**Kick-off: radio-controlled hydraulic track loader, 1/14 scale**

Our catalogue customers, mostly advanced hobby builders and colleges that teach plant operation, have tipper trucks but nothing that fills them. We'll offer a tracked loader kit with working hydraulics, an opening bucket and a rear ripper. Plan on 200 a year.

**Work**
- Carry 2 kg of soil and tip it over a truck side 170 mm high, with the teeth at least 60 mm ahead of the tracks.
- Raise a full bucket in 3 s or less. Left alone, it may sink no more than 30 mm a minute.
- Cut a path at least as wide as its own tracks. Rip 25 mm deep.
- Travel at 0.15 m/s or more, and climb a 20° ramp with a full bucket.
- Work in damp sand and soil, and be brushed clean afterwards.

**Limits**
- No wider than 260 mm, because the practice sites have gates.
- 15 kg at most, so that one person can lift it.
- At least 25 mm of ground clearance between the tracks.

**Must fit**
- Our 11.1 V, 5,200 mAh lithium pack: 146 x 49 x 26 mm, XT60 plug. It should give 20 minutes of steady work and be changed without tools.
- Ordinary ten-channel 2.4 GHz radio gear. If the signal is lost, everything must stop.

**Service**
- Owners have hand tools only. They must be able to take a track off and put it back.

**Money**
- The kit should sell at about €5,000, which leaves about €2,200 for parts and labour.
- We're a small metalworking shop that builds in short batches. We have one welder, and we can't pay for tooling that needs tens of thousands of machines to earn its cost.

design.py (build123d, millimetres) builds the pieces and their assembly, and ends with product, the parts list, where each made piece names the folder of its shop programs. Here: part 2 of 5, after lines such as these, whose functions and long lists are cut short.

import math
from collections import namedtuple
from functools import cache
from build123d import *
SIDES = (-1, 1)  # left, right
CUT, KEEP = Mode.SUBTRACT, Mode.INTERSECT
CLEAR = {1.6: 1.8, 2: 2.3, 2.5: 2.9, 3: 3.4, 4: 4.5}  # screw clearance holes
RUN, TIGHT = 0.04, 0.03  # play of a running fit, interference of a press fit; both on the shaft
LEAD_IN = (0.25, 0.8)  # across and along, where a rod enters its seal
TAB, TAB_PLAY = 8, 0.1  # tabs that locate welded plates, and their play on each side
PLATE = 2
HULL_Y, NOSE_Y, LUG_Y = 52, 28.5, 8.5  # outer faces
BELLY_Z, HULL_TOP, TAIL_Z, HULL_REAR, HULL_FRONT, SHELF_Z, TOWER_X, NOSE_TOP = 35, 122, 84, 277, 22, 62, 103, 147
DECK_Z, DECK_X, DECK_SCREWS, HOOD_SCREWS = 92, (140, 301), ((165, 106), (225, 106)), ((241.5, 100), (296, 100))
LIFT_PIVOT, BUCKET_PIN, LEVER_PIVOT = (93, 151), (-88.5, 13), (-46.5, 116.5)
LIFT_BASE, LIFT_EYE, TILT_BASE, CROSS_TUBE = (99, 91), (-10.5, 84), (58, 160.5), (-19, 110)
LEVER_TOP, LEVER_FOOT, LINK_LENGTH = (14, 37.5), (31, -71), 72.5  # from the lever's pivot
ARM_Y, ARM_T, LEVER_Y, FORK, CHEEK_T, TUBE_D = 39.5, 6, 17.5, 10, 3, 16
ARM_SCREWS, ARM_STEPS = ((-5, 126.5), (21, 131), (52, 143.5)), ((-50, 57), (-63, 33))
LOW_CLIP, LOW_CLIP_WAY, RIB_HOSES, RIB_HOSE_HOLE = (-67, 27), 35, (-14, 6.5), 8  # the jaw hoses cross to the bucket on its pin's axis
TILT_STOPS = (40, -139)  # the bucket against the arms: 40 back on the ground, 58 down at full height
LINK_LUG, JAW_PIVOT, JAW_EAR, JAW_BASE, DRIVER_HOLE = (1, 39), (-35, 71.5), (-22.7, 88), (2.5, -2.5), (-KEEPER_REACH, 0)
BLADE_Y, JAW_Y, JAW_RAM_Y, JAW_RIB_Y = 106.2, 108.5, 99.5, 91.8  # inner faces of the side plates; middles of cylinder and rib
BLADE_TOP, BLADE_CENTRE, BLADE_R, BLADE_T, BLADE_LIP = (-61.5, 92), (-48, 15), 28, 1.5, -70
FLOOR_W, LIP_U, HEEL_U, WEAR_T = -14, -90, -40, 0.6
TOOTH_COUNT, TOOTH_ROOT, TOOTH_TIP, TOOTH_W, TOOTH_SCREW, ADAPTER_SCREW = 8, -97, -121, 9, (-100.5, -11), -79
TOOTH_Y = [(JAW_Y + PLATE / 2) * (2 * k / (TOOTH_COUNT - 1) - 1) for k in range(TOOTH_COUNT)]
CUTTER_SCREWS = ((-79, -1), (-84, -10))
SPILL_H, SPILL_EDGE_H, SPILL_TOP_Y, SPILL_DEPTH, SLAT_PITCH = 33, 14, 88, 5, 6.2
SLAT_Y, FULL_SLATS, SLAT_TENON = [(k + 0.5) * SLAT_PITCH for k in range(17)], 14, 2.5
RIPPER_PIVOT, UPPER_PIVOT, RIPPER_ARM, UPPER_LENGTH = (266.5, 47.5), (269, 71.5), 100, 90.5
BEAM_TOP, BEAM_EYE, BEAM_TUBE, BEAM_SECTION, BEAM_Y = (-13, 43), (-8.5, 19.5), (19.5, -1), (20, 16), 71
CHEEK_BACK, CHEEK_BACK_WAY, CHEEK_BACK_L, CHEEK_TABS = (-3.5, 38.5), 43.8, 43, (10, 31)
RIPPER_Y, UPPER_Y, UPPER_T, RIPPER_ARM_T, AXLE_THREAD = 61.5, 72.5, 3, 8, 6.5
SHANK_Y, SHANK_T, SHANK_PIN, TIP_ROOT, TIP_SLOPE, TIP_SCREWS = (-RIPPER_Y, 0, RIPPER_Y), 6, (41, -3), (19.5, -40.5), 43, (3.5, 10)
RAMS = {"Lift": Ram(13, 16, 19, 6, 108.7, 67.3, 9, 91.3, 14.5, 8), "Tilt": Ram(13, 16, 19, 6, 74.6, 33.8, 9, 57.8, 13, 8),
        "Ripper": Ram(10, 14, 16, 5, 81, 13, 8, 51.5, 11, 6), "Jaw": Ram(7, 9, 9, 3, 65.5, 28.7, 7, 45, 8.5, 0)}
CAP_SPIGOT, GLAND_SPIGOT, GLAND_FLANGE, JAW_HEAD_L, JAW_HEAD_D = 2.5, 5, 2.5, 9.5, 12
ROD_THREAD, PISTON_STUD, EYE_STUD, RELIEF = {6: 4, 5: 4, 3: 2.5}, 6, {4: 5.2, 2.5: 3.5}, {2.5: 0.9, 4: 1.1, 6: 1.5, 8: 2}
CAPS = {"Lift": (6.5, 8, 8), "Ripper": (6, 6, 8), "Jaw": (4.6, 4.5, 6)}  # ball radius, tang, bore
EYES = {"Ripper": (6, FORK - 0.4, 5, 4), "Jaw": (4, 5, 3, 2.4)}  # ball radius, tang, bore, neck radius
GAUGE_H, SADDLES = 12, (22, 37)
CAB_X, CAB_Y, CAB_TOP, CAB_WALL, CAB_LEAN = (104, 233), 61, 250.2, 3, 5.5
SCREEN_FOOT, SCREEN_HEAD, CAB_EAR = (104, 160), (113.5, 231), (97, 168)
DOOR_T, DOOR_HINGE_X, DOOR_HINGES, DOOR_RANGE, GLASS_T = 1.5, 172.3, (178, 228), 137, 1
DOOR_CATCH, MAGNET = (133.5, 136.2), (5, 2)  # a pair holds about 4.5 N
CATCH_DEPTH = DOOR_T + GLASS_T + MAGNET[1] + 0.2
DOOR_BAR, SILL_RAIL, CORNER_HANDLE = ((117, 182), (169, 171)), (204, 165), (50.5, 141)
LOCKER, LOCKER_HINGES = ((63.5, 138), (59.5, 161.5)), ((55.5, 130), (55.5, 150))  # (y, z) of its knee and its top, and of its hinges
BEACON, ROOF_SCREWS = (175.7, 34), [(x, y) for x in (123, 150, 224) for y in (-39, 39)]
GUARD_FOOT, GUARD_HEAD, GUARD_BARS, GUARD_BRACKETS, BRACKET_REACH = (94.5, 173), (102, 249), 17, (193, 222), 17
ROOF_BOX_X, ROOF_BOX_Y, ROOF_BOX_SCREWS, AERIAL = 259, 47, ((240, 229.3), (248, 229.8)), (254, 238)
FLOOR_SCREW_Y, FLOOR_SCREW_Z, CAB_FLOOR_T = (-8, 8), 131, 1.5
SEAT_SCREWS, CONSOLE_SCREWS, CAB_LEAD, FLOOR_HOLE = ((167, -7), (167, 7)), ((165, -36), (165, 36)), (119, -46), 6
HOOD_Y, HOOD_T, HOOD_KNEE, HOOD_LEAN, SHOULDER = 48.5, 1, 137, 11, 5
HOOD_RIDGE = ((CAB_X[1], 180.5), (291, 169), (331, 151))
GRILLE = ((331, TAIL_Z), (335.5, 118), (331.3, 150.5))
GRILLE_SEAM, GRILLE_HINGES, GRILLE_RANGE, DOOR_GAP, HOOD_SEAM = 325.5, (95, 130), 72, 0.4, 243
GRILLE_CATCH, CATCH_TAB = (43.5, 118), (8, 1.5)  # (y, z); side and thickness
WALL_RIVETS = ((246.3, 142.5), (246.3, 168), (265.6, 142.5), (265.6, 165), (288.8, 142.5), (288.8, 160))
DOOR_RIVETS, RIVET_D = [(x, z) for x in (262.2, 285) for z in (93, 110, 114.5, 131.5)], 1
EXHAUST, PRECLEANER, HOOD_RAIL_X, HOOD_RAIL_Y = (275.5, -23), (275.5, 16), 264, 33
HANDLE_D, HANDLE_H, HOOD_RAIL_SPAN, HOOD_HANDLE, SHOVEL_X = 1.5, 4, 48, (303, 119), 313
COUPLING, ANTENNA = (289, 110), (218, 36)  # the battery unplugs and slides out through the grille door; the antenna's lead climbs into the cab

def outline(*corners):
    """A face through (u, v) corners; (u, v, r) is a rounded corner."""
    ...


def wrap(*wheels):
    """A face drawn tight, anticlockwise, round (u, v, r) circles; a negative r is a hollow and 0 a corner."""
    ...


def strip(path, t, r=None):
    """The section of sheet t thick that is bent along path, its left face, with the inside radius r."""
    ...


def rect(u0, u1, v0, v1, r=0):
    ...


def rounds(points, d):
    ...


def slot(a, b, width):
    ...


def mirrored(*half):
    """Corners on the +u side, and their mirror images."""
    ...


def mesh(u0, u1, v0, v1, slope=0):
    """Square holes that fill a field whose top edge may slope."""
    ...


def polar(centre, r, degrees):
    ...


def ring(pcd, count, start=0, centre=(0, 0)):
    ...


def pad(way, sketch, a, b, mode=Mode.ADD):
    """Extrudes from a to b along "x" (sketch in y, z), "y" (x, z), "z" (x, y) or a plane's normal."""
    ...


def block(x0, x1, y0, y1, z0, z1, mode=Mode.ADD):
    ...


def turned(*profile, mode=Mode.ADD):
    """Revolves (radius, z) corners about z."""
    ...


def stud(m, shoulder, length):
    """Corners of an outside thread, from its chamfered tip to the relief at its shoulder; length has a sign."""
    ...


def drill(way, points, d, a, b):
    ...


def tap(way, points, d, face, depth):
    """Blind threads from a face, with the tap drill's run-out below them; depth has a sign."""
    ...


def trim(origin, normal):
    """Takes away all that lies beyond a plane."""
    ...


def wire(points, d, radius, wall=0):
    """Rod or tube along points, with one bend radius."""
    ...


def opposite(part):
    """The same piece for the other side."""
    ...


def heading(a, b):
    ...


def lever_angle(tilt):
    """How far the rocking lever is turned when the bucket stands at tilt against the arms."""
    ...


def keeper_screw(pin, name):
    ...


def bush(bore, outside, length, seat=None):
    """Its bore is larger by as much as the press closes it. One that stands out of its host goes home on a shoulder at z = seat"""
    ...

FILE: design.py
def make_upper_bush():
    return bush(6, 8, UPPER_T + 0.4)


def make_idler_bush():
    """Bored 5.08, which leaves 0.05 of play on the 5 m6 axle once it is pressed in."""
    return bush(5.05, 8, 16.6, 3)


# Lift arms and tilt linkage

def make_lift_arm():
    with BuildPart() as arm:
        pad("y", wrap((*LIFT_PIVOT, 8.5), (-16, 105, 21), (-113, 62, -46), (*BUCKET_PIN, 7.5), (-82, 54, 40), (-12, 68, -7), (*LIFT_EYE, 7.5), (-1, 93.5, -4.5), (82, 134, 0)),
            -ARM_T / 2, ARM_T / 2)
        drill("y", [LIFT_PIVOT, BUCKET_PIN], 8, -3, 3)
        drill("y", [LIFT_EYE], 7, -3, 3)
        drill("y", ARM_SCREWS, CLEAR[2], -3, 3)
    return arm.part


def make_arm_boss():
    with BuildPart() as boss:
        pad("y", wrap((0, 0, 7), (-4, 4.5, 6.5)), -0.75, 0.75)
        drill("y", [(0, 0)], 9, -1, 1)
    return boss.part


def make_cross_tube():
    half = ARM_Y - ARM_T / 2
    with BuildPart() as tube:
        pad("y", rounds([(0, 0)], TUBE_D), -half, half)
        drill("y", [(0, 0)], TUBE_D - 4, -half, half)
    return tube.part


def make_lever_lug():
    with BuildPart() as lug:
        pad("y", wrap((*LEVER_PIVOT, 9), (*CROSS_TUBE, TUBE_D / 2 + 4)), -CHEEK_T / 2, CHEEK_T / 2)
        drill("y", [CROSS_TUBE], TUBE_D + 0.2, -2, 2)
        drill("y", [LEVER_PIVOT], 6, -2, 2)
        drill("y", [keeper_screw(LEVER_PIVOT, "lever")], 2, -2, 2)
    return lug.part


def lever_outline():
    return wrap((*LEVER_TOP, 7.5), (4, -9, 19), (*LEVER_FOOT, 6), (39, -6, -30))


def make_lever_cheek():
    with BuildPart() as cheek:
        pad("y", lever_outline(), -CHEEK_T / 2, CHEEK_T / 2)
        drill("y", [LEVER_TOP, LEVER_FOOT], 5, -2, 2)
        drill("y", [(0, 0)], 8, -2, 2)
        drill("y", [keeper_screw(LEVER_TOP, "top"), keeper_screw(LEVER_FOOT, "foot")], 2, -2, 2)
    return cheek.part


def make_lever_stop():
    """The lever lands on it before the spill guard meets the lever, and before lever and link pass dead centre."""
    with BuildPart() as stop:
        pad("y", rounds([CROSS_TUBE], TUBE_D + 9), -CHEEK_T / 2, CHEEK_T / 2)
        for tilt in TILT_STOPS:
            pad("y", Pos(*LEVER_PIVOT) * Rot(0, 0, -lever_angle(tilt)) * lever_outline(), -2, 2, CUT)
        drill("y", [CROSS_TUBE], TUBE_D + 0.2, -2, 2)
    return stop.part


def make_lever_core():
    """Fills the lever between its two forks."""
    with BuildPart() as core:
        pad("y", lever_outline(), -FORK / 2, FORK / 2)
        pad("y", outline((-20, 32), (-20, -50), (8, -50), (14, -20), (20, 14)), -FORK / 2, FORK / 2, KEEP)
        drill("y", [(0, 0)], 8.5, -5, 5)
    return core.part


def make_tilt_link():
    with BuildPart() as link:
        pad("y", wrap((0, 0, 5.5), (9, -8, -4.5), (LINK_LENGTH - 9, -8, -4.5), (LINK_LENGTH, 0, 5.5), (LINK_LENGTH - 9, 8, -4.5), (9, 8, -4.5)), -3, 3)
        drill("y", [(0, 0), (LINK_LENGTH, 0)], 7, -3, 3)
    return link.part


ARM_RAIL, ARM_RAIL_D, ARM_RAIL_R = [(-52, 0, 75), (-59.5, 0, 80), (-31.5, 0, 131), (55, 0, 156), (58.5, 0, 144)], 2.5, 4


def make_arm_rail():
    with BuildPart() as rail:
        wire(ARM_RAIL, ARM_RAIL_D, ARM_RAIL_R)
    return rail.part


def make_rail_post():
    with BuildPart() as post:
        pad("y", wrap((0, 0, 3), (-0.5, 10.6, 0), (-4.5, 9.5, 0)), -1.25, 1.25)
        drill("y", [(0, 0)], 2, -2, 2)
    return post.part


def make_hose_clip():
    """Holds the jaw hoses against the arm."""
    with BuildPart() as clip:
        pad("z", rect(-3, 3, -12, 3, 1), 0, 5)
        block(-3, 3, -10.5, -3.5, 0, 3.3, CUT)
        drill("z", [(0, 0)], 2, 0, 5)
    return clip.part


def make_step():
    with BuildPart() as step:
        pad("z", outline(*mirrored((3, -2.5), (3, -6), (7, -6), (7, 6), (3, 6), (3, 2.5))), 0, 1.5)
        pad("y", outline((-7, 1.5), (7, 1.5), (7, 7, 1), (-7, 7, 1)), -1, 1)
        pad("z", rounds([(x, y) for x in (-5, 5) for y in (-4, 4)], 2.2), 1.5, 2.3)  # bolt heads
    return step.part


def make_pointer():
    """Shows the height of the arms against the tower."""
    with BuildPart() as pointer:
        pad("y", outline((58, 137), (79, 143.5), (79, 145.5), (57, 145)), -0.75, 0.75)
    return pointer.part


def make_sensor_cover():
    with BuildPart() as cover:
        pad("z", rect(-9, 9, -7, 8, 1), 0, 5.5)
        block(-6, 6, -7, 6, 0, 4, CUT)
        drill("z", [(x, y) for x in (-4, 4) for y in (-3, 0.5, 4)], 1.2, 5, 5.5)
    return cover.part


# Cylinders: along z from the base pin, which lies along y; the ports point to +x

def ram_inside(ram):
    """Where the piston's travel begins and ends, and the piston's length."""
    floor, ceiling = ram.foot + CAP_SPIGOT, ram.end - GLAND_SPIGOT * bool(ram.screws)
    return floor, ceiling, round(ceiling - floor - ram.stroke, 2)


def ram_ports(ram):
    """(radius, z) of the seats of the two hose fittings."""
    floor, ceiling, _ = ram_inside(ram)
    return (ram.tube / 2 + 1, floor + 1.2), (ram.collar / 2, ceiling - 1.2) if ram.screws else (JAW_HEAD_D / 2, ram.end + 2.8)


def gland_screws(ram):
    return ring((ram.bore + ram.collar) / 2, ram.screws, 180 / ram.screws)


def seal_cord(ram):
    return 1.5 if ram.bore > 8 else 1


def barrel(ram):
    r, t, c, end = ram.bore / 2, ram.tube / 2, ram.collar / 2, ram.end
    collar = ((t, end - 18), (t + 0.8, end - 18), (t + 0.8, end - 15.5), (t, end - 15.5), (t, end - 12.5), (c, end - 11)) if ram.screws else ()
    with BuildPart() as tube:
        turned((r, ram.foot), (t + 1, ram.foot), (t + 1, ram.foot + 7), (t, ram.foot + 7), *collar, (c, end - 0.3), (c - 0.3, end), (r + 0.3, end), (r, end - 0.6))
        drill("x", [(0, z) for _, z in ram_ports(ram) if z < end], 3, 0, c + 2)
        if ram.screws:
            tap("z", gland_screws(ram), 1.6, end, -3.5)
    return tube.part


def base_cap(kind):
    ram, (ball, tang, bore) = RAMS[kind], CAPS[kind]
    r, t = ram.bore / 2 - 0.03, ram.tube / 2 + 1
    with BuildPart() as cap:
        turned((0, -ball), (ball, -ball, ball), (ball, ram.foot - 2), (t, ram.foot - 2), (t, ram.foot), (r, ram.foot), (r, ram.foot + CAP_SPIGOT - 0.8), (r - 0.8, ram.foot + CAP_SPIGOT), (0, ram.foot + CAP_SPIGOT))
        for s in SIDES:
            block(-10, 10, s * tang / 2, s * 10, -ball, ram.foot - 2, CUT)
        drill("y", [(0, 0)], bore, -10, 10)
    return cap.part


def seal_groove(r, z, cord, play=RUN):
    """Corners of an outside O-ring groove that squeezes the cord by a sixth, going up."""
    half, root = (1.075, r - 1.25) if cord == 1.5 else (0.75, r - 0.85)
    return (r - play / 2, z - half), (root, z - half), (root, z + half), (r - play / 2, z + half)


def rod_seal_groove(r, z):
    """Corners of the inside groove for a 1 mm cord, going down."""
    return (r, z + 0.75), (r + 0.83, z + 0.75), (r + 0.83, z - 0.75), (r, z - 0.75)


def gland(ram):
    """From the tube's end, z = 0."""
    r, rod, c = ram.bore / 2 - RUN / 2, ram.rod / 2, ram.collar / 2
    with BuildPart() as head:
        turned((rod, -GLAND_SPIGOT), (r - 0.4, -GLAND_SPIGOT), (r, 0.4 - GLAND_SPIGOT), *seal_groove(ram.bore / 2, -2.3, 1.5), (r, 0), (c, 0), (c, GLAND_FLANGE - 0.3), (c - 0.3, GLAND_FLANGE),
               (rod, GLAND_FLANGE), *rod_seal_groove(rod, 0.5))
        drill("z", gland_screws(ram), CLEAR[1.6], 0, GLAND_FLANGE)
    return head.part


def piston(ram):
    r, length, core = ram.bore / 2 - RUN / 2, ram_inside(ram)[2], ROD_THREAD[ram.rod] / 2
    with BuildPart() as plug:
        turned((core, 0), (r - 1, 0), (r, 1), *seal_groove(ram.bore / 2, length / 2, seal_cord(ram)), (r, length - 1), (r - 1, length), (core, length))
    return plug.part


def rod_length(ram):
    floor, _, length = ram_inside(ram)
    return round(ram.shut - ram.eye - floor - length, 2)


def rod(ram):
    """From the piston's face, z = 0, to the eye, with a thread at each end."""
    r, m, length = (ram.rod - RUN) / 2, ROD_THREAD[ram.rod], rod_length(ram)
    with BuildPart() as bar:
        turned((0, -PISTON_STUD), *stud(m, 0, -PISTON_STUD), (r, 0), (r, length - LEAD_IN[1]), (r - LEAD_IN[0], length), *stud(m, length, EYE_STUD[m])[::-1], (0, length + EYE_STUD[m]))
    return bar.part


def ball_eye(kind):
    """About its pin; the rod comes from -z."""
    ram, (ball, tang, bore, neck) = RAMS[kind], EYES[kind]
    with BuildPart() as eye:
        turned((0, -ram.eye), (neck - 0.3, -ram.eye), (neck, 0.3 - ram.eye), (neck, -ball), (ball, neck - 2 * ball + 2), (ball, ball, ball), (0, ball))
        for s in SIDES:
            block(-10, 10, s * tang / 2, s * 10, -ball, ball, CUT)
        drill("y", [(0, 0)], bore, -10, 10)
        tap("z", [(0, 0)], ROD_THREAD[ram.rod], -ram.eye, EYE_STUD[ROD_THREAD[ram.rod]] + 0.5)
    return eye.part


def make_lift_barrel():
    return barrel(RAMS["Lift"])


def make_tilt_barrel():
    return barrel(RAMS["Tilt"])


def make_ripper_barrel():
    return barrel(RAMS["Ripper"])


def make_jaw_barrel():
    return barrel(RAMS["Jaw"])


def make_main_cap():
    return base_cap("Lift")


def make_ripper_cap():
    return base_cap("Ripper")


def make_jaw_cap():
    return base_cap("Jaw")


def make_main_gland():
    return gland(RAMS["Lift"])


def make_ripper_gland():
    return gland(RAMS["Ripper"])


def make_jaw_head():
    """Screws onto the jaw barrel, M9 x 0.5, and holds rod seal and port."""
    ram, r = RAMS["Jaw"], JAW_HEAD_D / 2
    relief = ram.tube / 2 + 0.1
    with BuildPart() as head:
        turned((ram.tube / 2, -4), (r, -4), (r, JAW_HEAD_L - 0.5), (r - 0.5, JAW_HEAD_L), (1.5, JAW_HEAD_L), *rod_seal_groove(1.5, JAW_HEAD_L - 2), (1.5, 5), (2.25, 5), (2.25, 0), (relief, 0), (relief, -1.1), (ram.tube / 2, -1.1))
        drill("x", [(0, ram_ports(ram)[1][1] - ram.end)], 3, 0, r)
    return head.part


def make_main_piston():
    return piston(RAMS["Lift"])


def make_ripper_piston():
    return piston(RAMS["Ripper"])


def make_jaw_piston():
    return piston(RAMS["Jaw"])


def make_lift_rod():
    return rod(RAMS["Lift"])


def make_tilt_rod():
    return rod(RAMS["Tilt"])


def make_ripper_rod():
    return rod(RAMS["Ripper"])


def make_jaw_rod():
    return rod(RAMS["Jaw"])


def make_ripper_eye():
    return ball_eye("Ripper")


def make_jaw_eye():
    return ball_eye("Jaw")


def make_lift_clevis():
    end, half = -RAMS["Lift"].eye, FORK / 2 + CHEEK_T
    with BuildPart() as clevis:
        pad("y", wrap((0, 0, 6.5), (-4, end, 0), (4, end, 0)), -half, half)
        pad("x", outline(*mirrored((4, end), (half, end + 5), (half, 7))), -7, 7, KEEP)
        block(-7, 7, -FORK / 2, FORK / 2, -8.5, 7, CUT)
        drill("y", [(0, 0)], 5, -half, half)
        drill("z", [(0, 0)], 4, end, -8.5)
    return clevis.part


def make_tilt_eye():
    """With the fin that carries the sliding gauge strip."""
    end, half = -RAMS["Tilt"].eye, FORK / 2 - 0.2
    with BuildPart() as eye:
        pad("y", wrap((0, 0, 5.5), (-4, end, 0), (4, end, 0)), -half, half)
        pad("y", outline((3, 3), (3, -8), (GAUGE_H + 1.3, -8), (GAUGE_H + 1.3, -3.5)), -2, 2)
        drill("y", [(0, 0)], 5, -half, half)
        tap("z", [(0, 0)], 4, end, EYE_STUD[4] + 0.8)
    return eye.part


def make_gauge_saddle():
    with BuildPart() as saddle:
        pad("z", rect(6.5, GAUGE_H, -3, 3), -1.5, 1.5)
        drill("z", [(0, 0)], RAMS["Tilt"].tube, -2, 2)
    return saddle.part


def make_gauge_strip():
    """One lies on the tilt barrel, and one slides over it with the rod."""
    with BuildPart() as gauge:
        pad("x", rect(-3.5, 3.5, 0, 54, 1), 0, 1)
    return gauge.part


TILT_PIPE = [(12.6, 0, 47), (12.6, 0, 37), (12.6, 5.5, 28), (12.6, 5.5, 19)], 2.5, 7, 0.5  # way, diameter, bend radius, wall


def make_tilt_pipe():
    with BuildPart() as pipe:
        wire(*TILT_PIPE)
    return pipe.part


# Bucket, about its pin

def blade_line(r):
    """The point where the blade's straight back meets its curve of radius r, and the way that the back faces."""
    way = heading(BLADE_CENTRE, BLADE_TOP) - math.degrees(math.acos(BLADE_R / math.dist(BLADE_CENTRE, BLADE_TOP)))
    return polar(BLADE_CENTRE, r, way), way


BLADE_WAY = blade_line(BLADE_R)[1]


def blade_front(t):
    """All that lies ahead of the blade's face, or t behind it."""
    top, lip = polar(BLADE_TOP, t, BLADE_WAY), polar(BLADE_CENTRE, BLADE_R + t, BLADE_LIP)
    return wrap((*BLADE_CENTRE, BLADE_R + t), (*polar(top, 20, BLADE_WAY + 90), 0), (-110, 60, 0), (*polar(lip, 30, BLADE_LIP - 90), 0))


def make_blade():
    with BuildPart() as blade:
        pad("y", blade_front(BLADE_T), -BLADE_Y, BLADE_Y)
        pad("y", blade_front(0), -BLADE_Y, BLADE_Y, CUT)
        for point, way in ((BLADE_TOP, BLADE_WAY + 90), (polar(BLADE_CENTRE, BLADE_R, BLADE_LIP), BLADE_LIP - 90)):
            pad("y", outline(polar(point, 5, way - 90), polar(polar(point, 5, way - 90), 150, way), polar(polar(point, 9, way + 90), 150, way), polar(point, 9, way + 90)), -BLADE_Y, BLADE_Y, CUT)
        block(-200, -64, -BLADE_Y, BLADE_Y, -50, 150, CUT)
    return blade.part


def make_blade_side():
    with BuildPart() as side:
        pad("y", outline((-38.5, -12.5), (10, -8.5, 5), (-5, 45, 1), (-20, 46, 2), (-27, 64), (-27, 76, 6), (-40, 84, 4), (-44, 91, 3), (-50, 88, 3), (-58, 96.5), (-63.5, 93.5), (-53, 75)), -1, 1)
        drill("y", [JAW_PIVOT], 7, -1, 1)
        drill("y", [JAW_BASE, DRIVER_HOLE], 4, -1, 1)
        drill("y", [keeper_screw(JAW_BASE, "ram")], 2, -1, 1)
    return side.part


def make_jaw_boss():
    """Lengthens the bearing of the jaw pin."""
    with BuildPart() as boss:
        pad("y", rounds([(0, 0)], 12), -CHEEK_T / 2, CHEEK_T / 2)
        drill("y", [(0, 0)], 7, -2, 2)
    return boss.part


def blade_rib(t, *wheels):
    pad("y", wrap(*wheels), -t / 2, t / 2)
    pad("y", blade_front(BLADE_T), -t, t, CUT)


def make_arm_rib():
    with BuildPart() as rib:
        blade_rib(CHEEK_T, (0, 0, 7.5), (-18, 38, 0), (-55, 89, 0), (-62, 85, 0), (-40, 0, 0), (-33, -10, 0))
        drill("y", [(0, 0)], 6, -2, 2)
        drill("y", [keeper_screw((0, 0), "bucket")], 2, -2, 2)
        drill("y", [RIB_HOSES], RIB_HOSE_HOLE, -2, 2)
    return rib.part


def make_link_rib():
    with BuildPart() as rib:
        blade_rib(CHEEK_T, (*LINK_LUG, 6.5), (-36, 57, 0), (-45, 50, 0), (-30, 5, 0), (-19, 6, 0), (1, 31, 4))
        drill("y", [LINK_LUG], 5, -2, 2)
        drill("y", [keeper_screw(LINK_LUG, "link")], 2, -2, 2)
    return rib.part


def make_jaw_rib():
    with BuildPart() as rib:
        blade_rib(PLATE, (*JAW_BASE, 5.5), (-17, 25, 0), (-30, 22, 0), (-40, 0, 0), (-33, -10, 0))
        drill("y", [JAW_BASE, DRIVER_HOLE], 4, -2, 2)
    return rib.part


STIFFENER_Y = (ARM_Y + ARM_T / 2 + 0.3 + CHEEK_T, JAW_RIB_Y)


def make_blade_stiffener():
    """An angle on the blade's back, at z = 0."""
    half = (STIFFENER_Y[1] - STIFFENER_Y[0]) / 2
    with BuildPart() as angle:
        pad("y", strip([(-11, 0.9), (0, 9.5), (11, 0.9)], 1.5), -half, half)
        trim((0, 0, 0), (0, 0, -1))
    return angle.part


def slat_notches(ys):
    """Open to the rear, for the slats' tenons."""
    return Sketch([rect(SPILL_DEPTH - SLAT_TENON, SPILL_DEPTH, s * y - 0.5 - TAB_PLAY, s * y + 0.5 + TAB_PLAY) for y in ys for s in SIDES])


def make_spill_rail():
    """The spill guard stands along z on the blade's top edge."""
    with BuildPart() as rail:
        block(0, SPILL_DEPTH, -BLADE_Y, BLADE_Y, 0, 1.5)
        pad("z", slat_notches(SLAT_Y), 0, 1.5, CUT)
    return rail.part


def make_spill_frame():
    with BuildPart() as frame:
        pad("x", strip([(-BLADE_Y, 1.5), (-BLADE_Y, SPILL_EDGE_H), (-SPILL_TOP_Y, SPILL_H), (SPILL_TOP_Y, SPILL_H), (BLADE_Y, SPILL_EDGE_H), (BLADE_Y, 1.5)], 1.5), 0, SPILL_DEPTH)
        pad("z", slat_notches(SLAT_Y[:FULL_SLATS]), SPILL_H - 1.5, SPILL_H, CUT)
    return frame.part


def slat(y):
    slope = (SPILL_H - SPILL_EDGE_H) / (BLADE_Y - SPILL_TOP_Y)
    top = min(SPILL_H - 1.5, SPILL_H - 1.5 * math.hypot(1, slope) - slope * (y + 0.5 - SPILL_TOP_Y))
    with BuildPart() as bar:
        block(0, SPILL_DEPTH, -0.5, 0.5, 1.5, round(top, 2))
        block(SPILL_DEPTH - SLAT_TENON, SPILL_DEPTH, -0.5, 0.5, 0, SPILL_H if y < SPILL_TOP_Y else 1.5)
    return bar.part


def make_slat():
    return slat(0)


def make_middle_slat():
    return slat(SLAT_Y[-3])


def make_short_slat():
    return slat(SLAT_Y[-2])


def make_end_slat():
    return slat(SLAT_Y[-1])


def make_jaw_side():
    saw = [corner for w in (-7, -1.5, 4) for corner in ((-37.5 + 0.15 * (w + 14), w), (-39.5 + 0.15 * (w + 14), w + 3.5))]
    with BuildPart() as side:
        pad("y", wrap((-87.5, FLOOR_W, 0), (-38, FLOOR_W, 0), *[(*p, 0) for p in saw], (-33.5, 11, 0), (*JAW_EAR, 4.8), (-50, 72, 3), (-87.5, -3, 0)), -1, 1)
        drill("y", [JAW_PIVOT], 5, -1, 1)
        drill("y", [JAW_EAR], CLEAR[2.5], -1, 1)
        drill("y", CUTTER_SCREWS, 2.1, -1, 1)
        drill("y", [keeper_screw(JAW_PIVOT, "jaw")], 2, -1, 1)
    return side.part


def make_jaw_wear_plate():
    with BuildPart() as plate:
        pad("y", wrap((-74, FLOOR_W, 0), (-41, FLOOR_W, 0), (-33, 28, 0), (-35, 28, 0), (-76, 28, -39.5), (-74, -11.5, 0)), -WEAR_T / 2, WEAR_T / 2)
    return plate.part


def make_blade_wear_plate():
    with BuildPart() as plate:
        pad("y", wrap((-30, -11.6, 0), (3.4, -3.9, 5), (-0.6, 28, 0), (-4.5, 28, 0), (-31, 18, -26), (-30, -9, 0)), -WEAR_T / 2, WEAR_T / 2)
        drill("y", [JAW_BASE, DRIVER_HOLE], 4.2, -1, 1)
        drill("y", [keeper_screw(JAW_BASE, "ram")], CLEAR[2], -1, 1)
    return plate.part


def make_jaw_floor():
    notch = JAW_Y - 2.2
    with BuildPart() as floor:
        pad("z", outline((LIP_U, -notch), (-75, -notch), (-75, -JAW_Y), (HEEL_U, -JAW_Y), (HEEL_U, JAW_Y), (-75, JAW_Y), (-75, notch), (LIP_U, notch)), FLOOR_W, FLOOR_W + PLATE)
        pad("y", outline((LIP_U, FLOOR_W + 0.5), (LIP_U + 4, FLOOR_W + PLATE), (LIP_U, FLOOR_W + PLATE)), -JAW_Y, JAW_Y, CUT)  # cutting edge
        drill("z", [(ADAPTER_SCREW, y) for y in TOOTH_Y[1:-1]], 2, FLOOR_W, FLOOR_W + PLATE)
    return floor.part


def make_jaw_ear_pin():
    """From the jaw's side plate, z = 0, through the eye of the jaw cylinder."""
    r, shoulder = 1.5 - RUN / 2, JAW_RAM_Y + 2.7 - JAW_Y
    with BuildPart() as pin:
        turned((0, shoulder - 7.3), (r - 0.3, shoulder - 7.3), (r, shoulder - 7), (r, shoulder - 6.05), (1.15, shoulder - 6.05), (1.15, shoulder - 5.4), (r, shoulder - 5.4), (r, shoulder), (3.5, shoulder), (3.5, 0), (0, 0))
        tap("z", [(0, 0)], 2.5, 0, -3.6)
    return pin.part


TOOTH_NOSE = ((TOOTH_ROOT, -13.8), (TOOTH_ROOT, -8), (TOOTH_ROOT - 7, -9.8), (TOOTH_ROOT - 7, -13.2))


def make_tooth():
    with BuildPart() as tooth:
        pad("y", outline((TOOTH_ROOT, -15.6), (TOOTH_ROOT, -6), (TOOTH_ROOT - 8, -8.2, 20), (TOOTH_TIP, -14.6), (TOOTH_TIP, -15.6)), -5, 5)
        pad("z", outline((TOOTH_ROOT, -TOOTH_W / 2), (TOOTH_ROOT, TOOTH_W / 2), (TOOTH_TIP, 3.2, 1), (TOOTH_TIP, -3.2, 1)), -20, 0, KEEP)
        for s in SIDES:
            pad("x", outline((s * 2.3, -5), (s * 5, -5), (s * 5, -9.5)), TOOTH_TIP, TOOTH_ROOT, CUT)
        pad("y", outline(*[(u - 0.2 * (u < TOOTH_ROOT), w + math.copysign(0.2, w + 11)) for u, w in TOOTH_NOSE]), -2, 2, CUT)
        drill("y", [TOOTH_SCREW], CLEAR[1.6], -5, 0)
        drill("y", [TOOTH_SCREW], 3.6, -5, -3.2)
    return tooth.part


def tooth_nose():
    pad("y", outline(*TOOTH_NOSE), -1.8, 1.8)
    drill("y", [TOOTH_SCREW], 1.6, -2, 2)


def make_tooth_adapter():
    """A fork over the lip, so that its screw only keeps it in place."""
    top, under = FLOOR_W + PLATE, FLOOR_W - 0.2
    with BuildPart() as adapter:
        pad("y", outline((TOOTH_ROOT, -15.6), (-75, -15.6), (-75, under), (LIP_U - 0.3, under), (LIP_U - 0.3, top), (-75, top), (-75, top + 1.5), (-83, top + 1.5), (-91, -6.5, 6), (TOOTH_ROOT, -6)), -4, 4)
        tooth_nose()
        drill("z", [(ADAPTER_SCREW, 0)], CLEAR[2], -15.6, top + 2)
    return adapter.part


@cache
def make_left_corner_cutter():
    """A fork over the jaw's side plate that carries the corner tooth."""
    with BuildPart() as cutter:
        pad("y", wrap((TOOTH_ROOT, -15.6, 0), (-75.5, -15.6, 0), (*CUTTER_SCREWS[0], 3.5), (TOOTH_ROOT, -6, 0)), -3, 3)
        pad("z", rect(-87.9, -70, -1.1, 1.1, 0.5), -20, 10, CUT)
        tooth_nose()
        drill("y", CUTTER_SCREWS, CLEAR[2], -3, 0)
        drill("y", CUTTER_SCREWS, 2, 0, 3)
    return cutter.part


def make_right_corner_cutter():
    return opposite(make_left_corner_cutter())


# Ripper

def make_ripper_arm():
    with BuildPart() as arm:
        pad("y", wrap((0, 0, 7.5), (45, -8, 0), (RIPPER_ARM, 0, 6), (45, 7.5, 0)), -RIPPER_ARM_T / 2, RIPPER_ARM_T / 2)
        drill("y", [(0, 0)], 8, -4, 4)
        drill("y", [(RIPPER_ARM, 0)], 7, -4, 4)
    return arm.part


def make_ripper_web():
    half = RIPPER_Y - RIPPER_ARM_T / 2
    with BuildPart() as web:
        pad("z", outline((20, -half), (52, -half), (39, 12 - half, 5), (39, half - 12, 5), (52, half), (20, half)), -3, 3)
    return web.part


@cache
def make_right_upper_link():
    """Arches over the ripper cylinder and steps in between the cheeks."""
    step = RIPPER_Y - UPPER_Y
    with BuildPart() as link:
        pad("z", strip([(-8, UPPER_T / 2), (52, UPPER_T / 2), (73, step + UPPER_T / 2), (100, step + UPPER_T / 2)], UPPER_T, 4), -30, 30)
        pad("y", wrap((0, 0, 6.5), (18, -8, 7), (50, -6, -12), (UPPER_LENGTH, 0, 5.5), (50, 4, 11), (17, 4, -4)), -20, 10, KEEP)
        drill("y", [(0, 0)], 8, -2, 2)
        drill("y", [(UPPER_LENGTH, 0)], 7, step - 2, step + 2)
    return link.part


def make_left_upper_link():
    return opposite(make_right_upper_link())


def beam_section(grow=0):
    (x, z), (w, h) = BEAM_TUBE, BEAM_SECTION
    return rect(x - w / 2 - grow, x + w / 2 + grow, z - h / 2 - grow, z + h / 2 + grow, 4 + grow)


def cheek_tabs(play):
    return Sketch([rect(u - TAB / 2 - play, u + TAB / 2 + play, -PLATE - play, play) for u in CHEEK_TABS])


def make_ripper_cheek():
    with BuildPart() as cheek:
        pad("y", wrap((0, 0, 7), (12, -11.5, 0), (29, -8.5, 3), (32, 8, 0), (*BEAM_TOP, 6), (-24, 30.5, -9), (*BEAM_EYE, 7), (-14, 6, -7)), -1, 1)
        pad("y", beam_section(0.1), -1, 1, CUT)
        pad("y", Pos(*CHEEK_BACK) * Rot(0, 0, -CHEEK_BACK_WAY) * cheek_tabs(TAB_PLAY), -1, 1, CUT)
        drill("y", [(0, 0), BEAM_TOP, BEAM_EYE], 5, -1, 1)
    return cheek.part


def make_cheek_boss():
    with BuildPart() as boss:
        pad("y", wrap((0, 0, 5.5), (5.5, 3, 5)), -0.5, 0.5)
        drill("y", [(0, 0)], 8.6, -1, 1)
    return boss.part


def make_cheek_back():
    with BuildPart() as back:
        block(0, CHEEK_BACK_L, -FORK / 2, FORK / 2, -PLATE, 0)
        pad("y", cheek_tabs(0), -FORK / 2 - PLATE, FORK / 2 + PLATE)
    return back.part


def make_ripper_beam():
    with BuildPart() as beam:
        pad("y", beam_section(), -BEAM_Y, BEAM_Y)
        pad("y", beam_section(-2), -BEAM_Y, BEAM_Y, CUT)
    return beam.part


def make_beam_cap():
    with BuildPart() as cap:
        pad("y", beam_section(), -0.75, 0.75)
    return cap.part


def make_shank_pocket():
    back = BEAM_TUBE[0] + BEAM_SECTION[0] / 2
    with BuildPart() as pocket:
        pad("y", outline((back, -9.5), (51.5, -9.5), (51.5, 3.5), (back, 5)), -4.9, 4.9)
        pad("z", outline((33.3, -8, 1), (53.5, -8, 3), (53.5, 8, 3), (33.3, 8, 1)), -9.5, -7)
        pad("y", outline((SHANK_PIN[0] - 3, -7), (SHANK_PIN[0] + 3, -7), *[(SHANK_PIN[0] + s * 3, SHANK_PIN[1] + 3, 2.5) for s in (1, -1)]), -7.1, -4.9)  # boss for the screw's thread
        block(33.3, 49.7, -SHANK_T / 2 - 0.2, SHANK_T / 2 + 0.2, -10, 6, CUT)
        drill("y", [SHANK_PIN], CLEAR[3], 0, 5)
        drill("y", [SHANK_PIN], 3, -7.1, 0)
    return pocket.part


def along_tip(u, w):
    """A place in the beam's frame, u along the ripper tip from its root and w across."""
    return polar(polar(TIP_ROOT, u, 180 + TIP_SLOPE), w, 90 + TIP_SLOPE)


def make_ripper_shank():
    with BuildPart() as shank:
        pad("y", outline((33.6, 4), (33.6, -21, 16), along_tip(0, 5.5), along_tip(0, 3), along_tip(13, 1.8), along_tip(13, -1.8), along_tip(0, -3), along_tip(0, -5.5), (49.4, -24, 24), (49.4, 4), (44, 4), (44, 8, 2), (39, 8, 2), (39, 4)),
            -SHANK_T / 2, SHANK_T / 2)
        for s in SIDES:
            pad("y", outline((37, -11), (37, -20, 10), (30.5, -29, 2.5), (36, -32, 2.5), (46, -22, 14), (46, -11)), s * (SHANK_T / 2 - 0.8), s * SHANK_T / 2, CUT)
            pad("y", outline(along_tip(0, 6), along_tip(14, 6), along_tip(14, -6), along_tip(0, -6)), s * 1.8, s * SHANK_T / 2, CUT)
        drill("y", [SHANK_PIN], CLEAR[3], -3, 3)
        drill("y", [along_tip(u, 0) for u in TIP_SCREWS], 1.6, -3, 3)
    return shank.part


def make_ripper_tip():
    """Points along -x from its root."""
    with BuildPart() as tip:
        pad("y", outline((0, -5.5), (0, 6), (-7, 5), (-31, 0.5), (-31, -0.5), (-14, -3.8)), -4, 4)
        pad("z", outline((0, -3.6), (0, 3.6), (-14, 3.6), (-31, 2.2), (-31, -2.2), (-14, -3.6)), -7, 7, KEEP)
        pad("y", outline((0, -3.2), (0, 3.2), (-13.3, 2), (-13.3, -2)), -2, 2, CUT)
        drill("y", [(-u, 0) for u in TIP_SCREWS], CLEAR[1.6], -4, 4)
    return tip.part


# Cab

def cab_wall(s):
    """The outer face of a leaning side wall: u is x, v is nearly z, and the normal points to -y."""
    lean = math.radians(CAB_LEAN)
    up = Vector(0, -s * math.sin(lean), math.cos(lean))
    return Plane(Vector(0, s * CAB_Y, HULL_TOP) - up * HULL_TOP, (1, 0, 0), Vector(1, 0, 0).cross(up))


def leaning(foot, head):
    """A plane across the machine through two (x, z) places: u is -y, v is nearly z, and the normal points forward."""
    up = Vector(head[0] - foot[0], 0, head[1] - foot[1]).normalized()
    return Plane(Vector(foot[0], 0, foot[1]) - up * foot[1], (0, -1, 0), Vector(0, -1, 0).cross(up))

def opening(plane, sketch, depth, way):
    """Sinks a sketch into a leaning wall, along the way of a slide of the die."""
    extrude(plane * sketch, amount=depth / abs(plane.z_dir.dot(Vector(way))), dir=way, both=True, mode=CUT)


def cab_half_width(z):
    return CAB_Y - (z - HULL_TOP) * math.tan(math.radians(CAB_LEAN))


def cab_section(inset):
    return outline(*mirrored((CAB_Y - inset, HULL_TOP), (cab_half_width(260) - inset, 260)))


def door_outline(g):
    """The door's edge, g further out."""
    return outline((113.5 - g, 130.5 - g, 2), (163 + 0.8 * g, 130.5 - g, 3), (172 + g, 167, 10), (172 + g, 243 + g, 3), (122 - g, 243 + g, 10 + g), (114 - g, 184, 30))


def window_outline(g):
    return rect(180 - g, 220 + g, 170.5 - g, 240 + g, 2)


def windscreen_outline(g):
    return outline(*mirrored((38 + g, 167 - g, 3), (48 + g, 184, 5), (44 + g, 227 + g, 3)))


def rear_window_outline(g):
    return outline(*mirrored((46 + g, 187 - g, 3), (43 + g, 221 + g, 3)))


def guard_front(z):
    return GUARD_FOOT[0] - 0.75 + (z - GUARD_FOOT[1]) * (GUARD_HEAD[0] - GUARD_FOOT[0]) / (GUARD_HEAD[1] - GUARD_FOOT[1])


CAB_HANDLES = (((107.8, 134), (117.3, 231)), ((168.5, 133), (175.5, 159)))  # on each side wall
HANDLE_SPANS = [round(math.dist(*ends), 1) for ends in CAB_HANDLES]


@cache
def cab_room():
    (front, rear), head, ceiling = CAB_X, SCREEN_HEAD[0] + CAB_WALL, CAB_TOP - CAB_WALL
    with BuildPart(mode=Mode.PRIVATE) as room:
        pad("y", outline((front + CAB_WALL, HULL_TOP), (rear - CAB_WALL, HULL_TOP), (rear - CAB_WALL, ceiling), (head, ceiling), (head, SCREEN_HEAD[1]), (front + CAB_WALL, SCREEN_FOOT[1])), -CAB_Y, CAB_Y)
        pad("x", cab_section(CAB_WALL), 90, 240, KEEP)
    return room.part


def make_cab():
    front, rear = CAB_X
    inner_head, ceiling = SCREEN_HEAD[0] + CAB_WALL, CAB_TOP - CAB_WALL
    screen, ((knee_y, knee_z), (top_y, top_z)) = leaning(SCREEN_FOOT, SCREEN_HEAD), LOCKER
    with BuildPart() as cab:
        pad("y", outline((front, HULL_TOP), (rear, HULL_TOP), (rear, CAB_TOP, 3), (front, CAB_TOP, 3), (front, 243.5, 3), (115, 241, 9), (*SCREEN_FOOT, 20)), -CAB_Y, CAB_Y)
        pad("x", cab_section(0), 90, 240, KEEP)
        walls = [f for f in cab.faces() if abs(f.normal_at().Y) > 0.9]
        fillet([e for f in walls for e in f.edges() if e.center().Z > HULL_TOP + 1], 2.5)
        pad("y", outline((100, SCREEN_HEAD[1]), SCREEN_HEAD, (SCREEN_HEAD[0], ceiling - 0.5), (100, ceiling - 0.5)), -44, 44, CUT)  # lamp recess under the visor
        for s in SIDES:
            locker = extrude(Plane.YZ.offset(165) * outline((s * 56, HULL_TOP), (s * knee_y, HULL_TOP), (s * knee_y, knee_z), (s * top_y, top_z, 1), (s * 56, top_z)), amount=70, dir=(1, 0, 0), mode=Mode.PRIVATE)
            add(locker & pad("y", outline((171, HULL_TOP), (rear - 1, HULL_TOP), (rear - 1, top_z), (181.5, top_z)), -70, 70, Mode.PRIVATE))
            pad("y", wrap((*CAB_EAR, 5), (108, 160, 0), (110, 178, 0)), s * HULL_Y, s * (HULL_Y + 3))  # ear on the tower
        add(cab_room(), mode=CUT)
        pad("z", rect(rear - 4, ROOF_BOX_X, -ROOF_BOX_Y, ROOF_BOX_Y, 1), ceiling, CAB_TOP - 0.5)  # top and bottom of the roof box
        pad("y", outline((rear, 225), (ROOF_BOX_X - 0.4, 228.5), (ROOF_BOX_X - 0.4, 232), (rear, 232)), -ROOF_BOX_Y, ROOF_BOX_Y)
        block(rear, ROOF_BOX_X, 5 - ROOF_BOX_Y, ROOF_BOX_Y - 5, 224, 229.5, CUT)  # cored from below
        for s in SIDES:
            wall = cab_wall(s)
            for sketch, depth in ((door_outline(0.35), DOOR_T), (door_outline(-2.5), 4), (window_outline(1.5), GLASS_T), (window_outline(-0.5), 4)):
                opening(wall, sketch, depth, (0, 1, 0))
            drill(wall, [p for ends in CAB_HANDLES for p in ends] + [(SILL_RAIL[0] + u * HOOD_RAIL_SPAN / 2, SILL_RAIL[1]) for u in SIDES], HANDLE_D + 0.2, -s, s * 1.8)
            drill("x", [(s * CORNER_HANDLE[0], CORNER_HANDLE[1] + u * HANDLE_SPANS[1] / 2) for u in SIDES], HANDLE_D + 0.2, rear - 1.8, rear)
            drill(wall, [(guard_front(z) + BRACKET_REACH, z) for z in GUARD_BRACKETS], 1.6, -s, s * 3.2)
            drill("y", [CAB_EAR], CLEAR[2.5], s * HULL_Y, s * (HULL_Y + 3))
            tap("y", ROOF_BOX_SCREWS, 1.6, s * ROOF_BOX_Y, -s * 3)
        opening(screen, windscreen_outline(1.5), GLASS_T, (1, 0, 0))
        opening(screen, windscreen_outline(0), 4, (1, 0, 0))
        pad("x", rear_window_outline(1.5), rear - GLASS_T, rear, CUT)
        pad("x", rear_window_outline(0), rear - 4, rear, CUT)
        for x0, x1 in ((front, front + CAB_WALL), (rear - CAB_WALL, rear)):
            drill("x", [(y, FLOOR_SCREW_Z) for y in FLOOR_SCREW_Y], CLEAR[2], x0, x1)
        drill("x", [(s * 32, 239) for s in SIDES], 2.5, SCREEN_HEAD[0], inner_head)  # lamp leads
        drill("z", ROOF_SCREWS, 1.6, ceiling, CAB_TOP)
        drill("z", [(BEACON[0], s * BEACON[1]) for s in SIDES], 6, ceiling, CAB_TOP)
    return cab.part


def make_roof_panel():
    with BuildPart() as panel:
        pad("z", rect(118, 229, -43, 43, 4), 0, 0.8)
        drill("z", ROOF_SCREWS, CLEAR[1.6], 0, 0.8)
        drill("z", [(BEACON[0], s * BEACON[1]) for s in SIDES], 6.5, 0, 0.8)
    return panel.part


def make_cab_floor():
    front, rear = CAB_X[0] + CAB_WALL, CAB_X[1] - CAB_WALL
    with BuildPart() as floor:
        pad("y", strip([(rear, 136), (rear, HULL_TOP), (front, HULL_TOP), (front, 136)], CAB_FLOOR_T), -55, 55)
        for x0, x1 in ((front, front + 2), (rear - 2, rear)):
            drill("x", [(y, FLOOR_SCREW_Z) for y in FLOOR_SCREW_Y], 2, x0, x1)
        drill("z", [*SEAT_SCREWS, *CONSOLE_SCREWS], 2.5, HULL_TOP, HULL_TOP + 2)
        drill("z", [CAB_LEAD, ANTENNA], FLOOR_HOLE, HULL_TOP, HULL_TOP + 2)
    return floor.part


def pane(sketch, t=GLASS_T):
    with BuildPart() as sheet:
        pad("z", sketch, -t / 2, t / 2)
    return sheet.part


def make_cab_door():
    with BuildPart() as door:
        pad("z", door_outline(0), -DOOR_T / 2, DOOR_T / 2)
        pad("z", door_outline(-5.5), -1, 1, CUT)
        pad("z", slot(*DOOR_BAR, 1.5), -DOOR_T / 2, DOOR_T / 2)
    return door.part


def make_window_frame():
    with BuildPart() as frame:
        pad("z", window_outline(2.3), -0.4, 0.4)
        pad("z", window_outline(-0.5), -1, 1, CUT)
    return frame.part


def make_door_glass():
    return pane(door_outline(-3.2))


def make_side_glass():
    return pane(window_outline(1.2))


def make_windscreen():
    return pane(windscreen_outline(1.2))


def make_rear_glass():
    return pane(rear_window_outline(1.2))


def make_wiper():
    """A dummy, about its spindle; it points along x."""
    with BuildPart() as wiper:
        pad("z", wrap((0, 0, 2), (24, 0, 0.5)), 0, 0.6)
        pad("z", slot((13, 2.5), (35, -2.5), 1.2), 0, 0.6)
    return wiper.part


def door_hinge_leaf(knuckles, side):
    """About its pin, along y, with the leaf lying on z = -1.2."""
    with BuildPart() as leaf:
        block(side * 1.35, side * 5.2, -4, 4, -1.2, -0.5)
        for y0, y1 in knuckles:
            pad("y", rounds([(0, 0)], 2.4), y0, y1)
            block(0, side * 2, y0, y1, -1.2, -0.5)
        pad("z", rounds([(side * 3.6, y) for y in (-2.3, 2.3)], 1.6), -0.5, 0)
        if side > 0:
            pad("y", rounds([(0, 0)], 1), -4, 4)
        else:
            drill("y", [(0, 0)], 1.06, -4, 4)
    return leaf.part


def make_door_hinge():
    return door_hinge_leaf(((-4, -1.6), (1.6, 4)), 1)


def make_door_hinge_leaf():
    return door_hinge_leaf(((-1.5, 1.5),), -1)


def make_hatch_hinge():
    with BuildPart() as hinge:
        block(-3.5, 3.5, -4, 4, 0, 0.6)
        pad("y", rounds([(0, 1.1)], 2.2), -4, 4)
        pad("z", rounds([(x, y) for x in (-2.4, 2.4) for y in (-2.4, 2.4)], 1.5), 0.6, 1.1)
    return hinge.part


def make_latch():
    with BuildPart() as latch:
        pad("z", rect(-6, 6, -4, 4, 1.2), 0, 1.8)
        pad("z", rect(-4.5, 1.5, -2.5, 2.5, 0.6), 0.9, 1.8, CUT)
        drill("z", [(3.7, 0)], 1.6, 1.3, 1.8)
    return latch.part


def make_door_handle():
    with BuildPart() as handle:
        pad("z", rect(-2.5, 2.5, -8.5, 8.5, 1.5), 0, 3.5)
        block(-3, 3, -4.5, 4.5, 1, 2.3, CUT)
    return handle.part


def handle_wire(span):
    """Way, diameter and bend radius of a grab handle whose ends stand 1.5 deep in their holes."""
    return [(-span / 2, 0, -1.5), (-span / 2, 0, HANDLE_H), (span / 2, 0, HANDLE_H), (span / 2, 0, -1.5)], HANDLE_D, 2.5


def handle(span):
    with BuildPart() as grip:
        wire(*handle_wire(span))
    return grip.part


def make_pillar_rail():
    return handle(HANDLE_SPANS[0])


def make_grab_handle():
    return handle(HANDLE_SPANS[1])


def make_hood_rail():
    return handle(HOOD_RAIL_SPAN)


def guard_half_width(v):
    return cab_half_width(v) - 0.1


def make_screen_guard():
    foot, head, waist = GUARD_FOOT[1], GUARD_HEAD[1], 189
    pitch = 5.6
    with BuildPart() as guard:
        pad("z", outline(*mirrored((41, foot, 3), (guard_half_width(waist), waist, 4), (guard_half_width(head), head, 3))), -0.75, 0.75)
        field = pad("z", outline(*mirrored((39.6, foot + 2.5), (guard_half_width(waist) - 2.6, waist + 0.5), (guard_half_width(head) - 2.4, head - 2.5))), -1, 1, Mode.PRIVATE)
        bars = [rect((k - GUARD_BARS / 2 - 0.5) * pitch + 0.75, (k - GUARD_BARS / 2 + 0.5) * pitch - 0.75, v0, v1)
                for k in range(GUARD_BARS + 1) for v0, v1 in ((foot, 186), (187.5, 221), (222.5, head))]
        add(field & pad("z", Sketch(bars), -1, 1, Mode.PRIVATE), mode=CUT)
    return guard.part


def make_guard_bracket():
    with BuildPart() as bracket:
        pad("z", outline((0, -3.5, 1), (7, -3.5), (8.5, -2.5), (BRACKET_REACH + 2, -2.5, 1), (BRACKET_REACH + 2, 2.5, 1), (8.5, 2.5), (7, 3.5), (0, 3.5, 1)), -0.5, 0.5)
        drill("z", [(4.5, 0), (BRACKET_REACH, 0)], CLEAR[1.6], -1, 1)
    return bracket.part


def make_roof_box_mesh():
    t, top = 0.8, CAB_TOP - 0.5
    x, y = ROOF_BOX_X + t, ROOF_BOX_Y + t
    with BuildPart() as wall:
        pad("z", strip([(CAB_X[1], y), (x, y), (x, -y), (CAB_X[1], -y)], t, 1), 224, top)
        pad("y", outline((CAB_X[1], 224), (x, 224), (x, 228.2), (ROOF_BOX_X - 1.5, 228.2), (CAB_X[1], 225)), -y, y, CUT)
        for y0 in (-42, -20.5, 3.5, 25):
            pad("x", mesh(y0, y0 + 18.2, 233, 246.5), ROOF_BOX_X, x, CUT)
        pad("y", mesh(235.5, 250, 235, 247), -y, y, CUT)
        drill("y", ROOF_BOX_SCREWS, CLEAR[1.6], -y, y)
    return wall.part


def make_roof_box_lock():
    with BuildPart() as lock:
        turned((0, 0), (2.3, 0), (2.3, 0.7), (1.9, 1.1), (1.1, 1.1), (1.1, 1.6), (0, 1.6))
    return lock.part


def make_aerial_foot():
    with BuildPart() as foot:
        turned((0, 0), (2.5, 0), (2.5, 1.5), (1.8, 1.5), (1.8, 5.5), (1.4, 6), (0, 6))
        drill("y", [(0, 3.7)], 0.9, -3, 3)
    return foot.part


AERIAL_WIRE = [(0, 0, -2), (0, 0, 9), (0, 20, 91)], 0.8, 20  # way, diameter, bend radius


def make_aerial():
    with BuildPart() as whip:
        wire(*AERIAL_WIRE)
    return whip.part


def make_beacon_base():
    with BuildPart() as base:
        turned((1.6, -3.5), (2.7, -3.5), (2.97, -3.1), (2.97, 0), (5.5, 0), (5.5, 3.5), (1.6, 3.5))
    return base.part


def make_beacon_lens():
    with BuildPart() as lens:
        turned((2.1, 0), (5.4, 0), (4.8, 11.5, 4.4), (0, 11.5), (0, 6.5), (2.1, 6.5))
    return lens.part


def make_seat():
    with BuildPart() as seat:
        floor = HULL_TOP + CAB_FLOOR_T
        pad("z", rect(162, 194, -13, 13, 3), floor, 148)
        pad("y", outline((154, 147, 3), (197, 145, 3), (206, 205, 4), (197, 206, 4), (188, 157, 4), (154, 158, 4)), -18, 18)
        pad("x", outline(*mirrored((18, floor), (18, 190, 12), (11, 207, 5))), 150, 210, KEEP)
        pad("x", rect(-9, 9, 208, 221, 3), 198, 205)  # headrest
        pad("z", rounds([(201.5, s * 4.5) for s in SIDES], 2), 203, 209)
        for s in SIDES:
            pad("y", outline((165, 168, 2), (196, 168), (197, 173), (165, 173, 2)), s * 15, s * 21)  # armrests
        drill("z", SEAT_SCREWS, 1.7, floor, floor + 7)
        block(172, 184, -10, 10, floor, 146, CUT)
    return seat.part


def make_console():
    """Side consoles, rear shelf and joysticks."""
    floor = HULL_TOP + CAB_FLOOR_T
    with BuildPart() as console:
        for s in SIDES:
            pad("y", outline((128, floor), (226, floor), (226, 186), (208, 186, 3), (200, 166, 4), (146, 166, 5), (132, 152, 4)), s * 24, s * 48)
            pad("z", rounds([(152, s * 33)], 5), 165, 178)
        pad("x", outline(*mirrored((24, floor), (24, 187), (19, 194, 3))), 210, 226)
        for s in SIDES:
            for x0, x1, top in ((136, 160, 150), (170, 223, 163)):
                block(x0, x1, s * 26, s * 46, floor, top, CUT)
            pad(cab_wall(s), rounds([DOOR_CATCH], MAGNET[0] + 3), s * CATCH_DEPTH, s * 12.5)  # carries the door's catch
            drill(cab_wall(s), [DOOR_CATCH], MAGNET[0] + 0.15, s * CATCH_DEPTH, s * (CATCH_DEPTH + MAGNET[1]))
        drill("z", [ANTENNA], 4, 160, 190)
        drill("z", CONSOLE_SCREWS, 1.7, floor, floor + 7)
    return console.part


# Hood

def hood_top(part):
    """The top face of the front (0) or rear (1) part of the hood: u is along it from its front edge, v is y."""
    (x0, z0), (x1, z1) = HOOD_RIDGE[part:part + 2]
    along = Vector(x1 - x0, 0, z1 - z0).normalized()
    return Plane((x0, 0, z0), along, along.cross(Vector(0, 1, 0)))


def hood_wall(s):
    """The outer face of the hood's leaning wall: u is x, v is nearly z, and the normal points to -y."""
    lean = math.radians(HOOD_LEAN)
    up = Vector(0, -s * math.sin(lean), math.cos(lean))
    return Plane(Vector(0, s * HOOD_Y, HOOD_KNEE) - up * HOOD_KNEE, (1, 0, 0), Vector(1, 0, 0).cross(up))


def on_hood(x, y):
    """The place on the front part's top face above (x, y)."""
    top = hood_top(0)
    return ((x - top.origin.X) / top.x_dir.X, y)


def hood_form(part, inset):
    (x0, z0), (x1, _) = HOOD_RIDGE[part:part + 2]
    top, lean = hood_top(part), math.radians(HOOD_LEAN)
    with BuildPart() as form:
        block(x0 - 2, x1 + 6, inset - HOOD_Y, HOOD_Y - inset, TAIL_Z - 2, 200)
        trim(top.origin - top.z_dir * inset, top.z_dir)
        for s in SIDES:
            side = Vector(0, s * math.cos(lean), math.sin(lean))
            trim(Vector(0, s * HOOD_Y, HOOD_KNEE) - side * inset, side)
            shoulder, corner = (side + top.z_dir).normalized(), Vector(x0, s * (HOOD_Y - (z0 - HOOD_KNEE) * math.tan(lean)), z0)
            trim(corner - shoulder * (SHOULDER / 2 + inset), shoulder)
        fillet([e for e in form.edges() if abs(e.tangent_at(0).X) > 0.7 and e.center().Z > TAIL_Z], 2.5 - inset)
    return form.part


def make_hood_front():
    (x0, _), (x1, _) = HOOD_RIDGE[:2]
    with BuildPart() as hood:
        add(hood_form(0, 0))
        add(hood_form(0, HOOD_T), mode=CUT)
        block(x0, x1, -60, 60, TAIL_Z, 200, KEEP)
        pad("y", mesh(248, 264, 141.5, 167.5, -0.2), -60, 60, CUT)
        pad("y", mesh(267, 288.5, 141.5, 163.5, -0.2), -60, 60, CUT)
        pad("y", rect(261, 287, 90, 133, 2), -60, 60, CUT)  # behind the door's mesh
        drill("y", HOOD_SCREWS[:1], CLEAR[2], -60, 60)
        for s in SIDES:
            drill(hood_wall(s), WALL_RIVETS, RIVET_D + 0.1, -s, 2 * s)
            pad(hood_wall(s), rect(HOOD_SEAM - 0.4, HOOD_SEAM + 0.4, 141.5, 171), -s, 2 * s, CUT)  # the seam of the front panel is a slit
        pad(hood_top(0), rect(on_hood(HOOD_SEAM, 0)[0] - 0.4, on_hood(HOOD_SEAM, 0)[0] + 0.4, -30, 30), -2, 1, CUT)
        drill(hood_top(0), [on_hood(*EXHAUST), on_hood(*PRECLEANER)], 6.3, -2, 1)
        drill(hood_top(0), [(on_hood(HOOD_RAIL_X, 0)[0] + u * HOOD_RAIL_SPAN / 2, s * HOOD_RAIL_Y) for u in SIDES for s in SIDES], HANDLE_D + 0.2, -2, 1)
    return hood.part


def make_hood_rear():
    with BuildPart() as hood:
        add(hood_form(1, 0))
        add(hood_form(1, HOOD_T), mode=CUT)
        block(HOOD_RIDGE[1][0], GRILLE_SEAM - DOOR_GAP / 2, -60, 60, TAIL_Z, 200, KEEP)
        drill("y", HOOD_SCREWS[1:], CLEAR[2], -60, 60)
        drill("y", [(HOOD_HANDLE[0], HOOD_HANDLE[1] + u * HANDLE_SPANS[1] / 2) for u in SIDES], HANDLE_D + 0.2, -60, 60)
    return hood.part


def make_hood_hatch():
    with BuildPart() as hatch:
        pad("z", rect(-8, 8, -14, 14, 2), 0, 0.8)
    return hatch.part


def make_grille_frame():
    """With the grille it is the door to the battery."""
    front = GRILLE_SEAM + DOOR_GAP / 2
    with BuildPart() as frame:
        add(hood_form(1, 0))
        add(hood_form(1, HOOD_T), mode=CUT)
        pad("y", outline((front, TAIL_Z), *GRILLE, (GRILLE[2][0], 200), (front, 200)), -60, 60, KEEP)
        block(front, 340, -60, 60, TAIL_Z, TAIL_Z + DOOR_GAP, CUT)
        pad("y", slot((330.7, 109), (330.7, 116), 2), 0, 60, CUT)  # for a fingernail
    return frame.part


def make_catch_tab():
    """Carries a magnet of the grille door."""
    side, t = CATCH_TAB
    with BuildPart() as tab:
        pad("x", outline((side / 2, -side / 2), (side / 2, side / 2), (-side / 2, side / 2, 2), (-side / 2, -side / 2, 2)), -t / 2, t / 2)
    return tab.part


def make_grille():
    columns = ((-43, -30), (-28.5, -15.5), (-14, -0.75), (0.75, 14), (15.5, 28.5), (30, 43))
    rows = [z + 2.2 * k for z, count in ((87, 13), (121.5, 12)) for k in range(count)]
    with BuildPart() as grille:
        pad("y", strip(GRILLE, HOOD_T), -HOOD_Y, HOOD_Y)
        pad("x", outline(*mirrored((HOOD_Y, TAIL_Z), (HOOD_Y, HOOD_KNEE), (46.5, 147), (43, 150.3))), 325, 340, KEEP)
        slots = [rect(y0, y1, z, z + 1.2) for y0, y1 in columns for z in rows if abs(y0 + y1) > 20 or not 104 < z < 125]
        pad("x", Sketch(slots) - rect(-5.5, 5.5, 138.5, 148), 325, 340, CUT)  # blank for the rear lamp
    return grille.part


def make_hood_door():
    with BuildPart() as door:
        pad("y", rect(246, 290.5, 85.5, 135.5, 1), -0.4, 0.4)
        for z in (92.5, 114):
            pad("y", mesh(263.5, 284.5, z, z + 18.2), -1, 1, CUT)
        drill("y", DOOR_RIVETS, RIVET_D + 0.1, -1, 1)
    return door.part


def make_stack_foot():
    """A collar on the sloping hood, for exhaust and air intake; about the upright axis."""
    top = hood_top(0)
    with BuildPart() as foot:
        pad("z", rounds([(0, 0)], 14), -3, 5.5)
        trim((0, 0, 0), -top.z_dir)
        pad("z", rounds([(0, 0)], 5.8), -2.5, 1)
        drill("z", [(0, 0)], 10.1, 2.5, 5.5)
    return foot.part


EXHAUST_PIPE = [(0, 0, 0), (0, 0, 22), (17, 0, 39)], 10, 16, 1  # way, diameter, bend radius, wall
EXHAUST_MITRE = 12.5


def make_exhaust():
    with BuildPart() as pipe:
        wire(*EXHAUST_PIPE)
        trim((EXHAUST_MITRE, 0, 0), (1, 0, 0))
    return pipe.part


def make_intake_stem():
    with BuildPart() as stem:
        turned((0, 0), (4.7, 0), (5, 0.3), (5, 18), (12.5, 18), (12.5, 19.5), (7.5, 19.5), (7.5, 41.5), (0, 41.5))
        tap("z", [(0, 0)], 3, 41.5, -6)
    return stem.part


def make_intake_bowl():
    with BuildPart() as bowl:
        turned((10.5, 0), (12, 0), (12, 22), (10.5, 22))
    return bowl.part


def make_intake_lid():
    with BuildPart() as lid:
        turned((CLEAR[3] / 2, 0), (12.5, 0), (12.5, 1.5), (10.5, 1.5), (10.5, 3), (11.3, 3), (11.3, 5.2), (10.5, 6), (3.25, 6), (3.25, 3), (CLEAR[3] / 2, 3))
    return lid.part


def make_shovel():
    """Stands along y; z = 0 is its middle plane."""
    with BuildPart() as shovel:
        pad("y", rounds([(0, 0)], 3), 15, 67)
        pad("z", outline(*mirrored((2, 0, 1), (7, 4, 3), (7, 17, 1), (1.5, 19))), -0.8, 0.8)
        pad("z", outline(*mirrored((1.5, 65), (5, 72, 3), (5.5, 79, 1))), -1, 1)
        pad("z", outline(*mirrored((0.8, 68.5), (3.3, 73), (3.5, 77))), -1, 1, CUT)
    return shovel.part


def make_shovel_clip():
    with BuildPart() as clip:
        pad("y", outline(*mirrored((6, 0), (6, 1.5), (3.1, 1.5), (3.1, 4.6, 1.5))), -1.5, 1.5)
        block(-1.55, 1.55, -2, 2, 0, 3.1, CUT)
    return clip.part
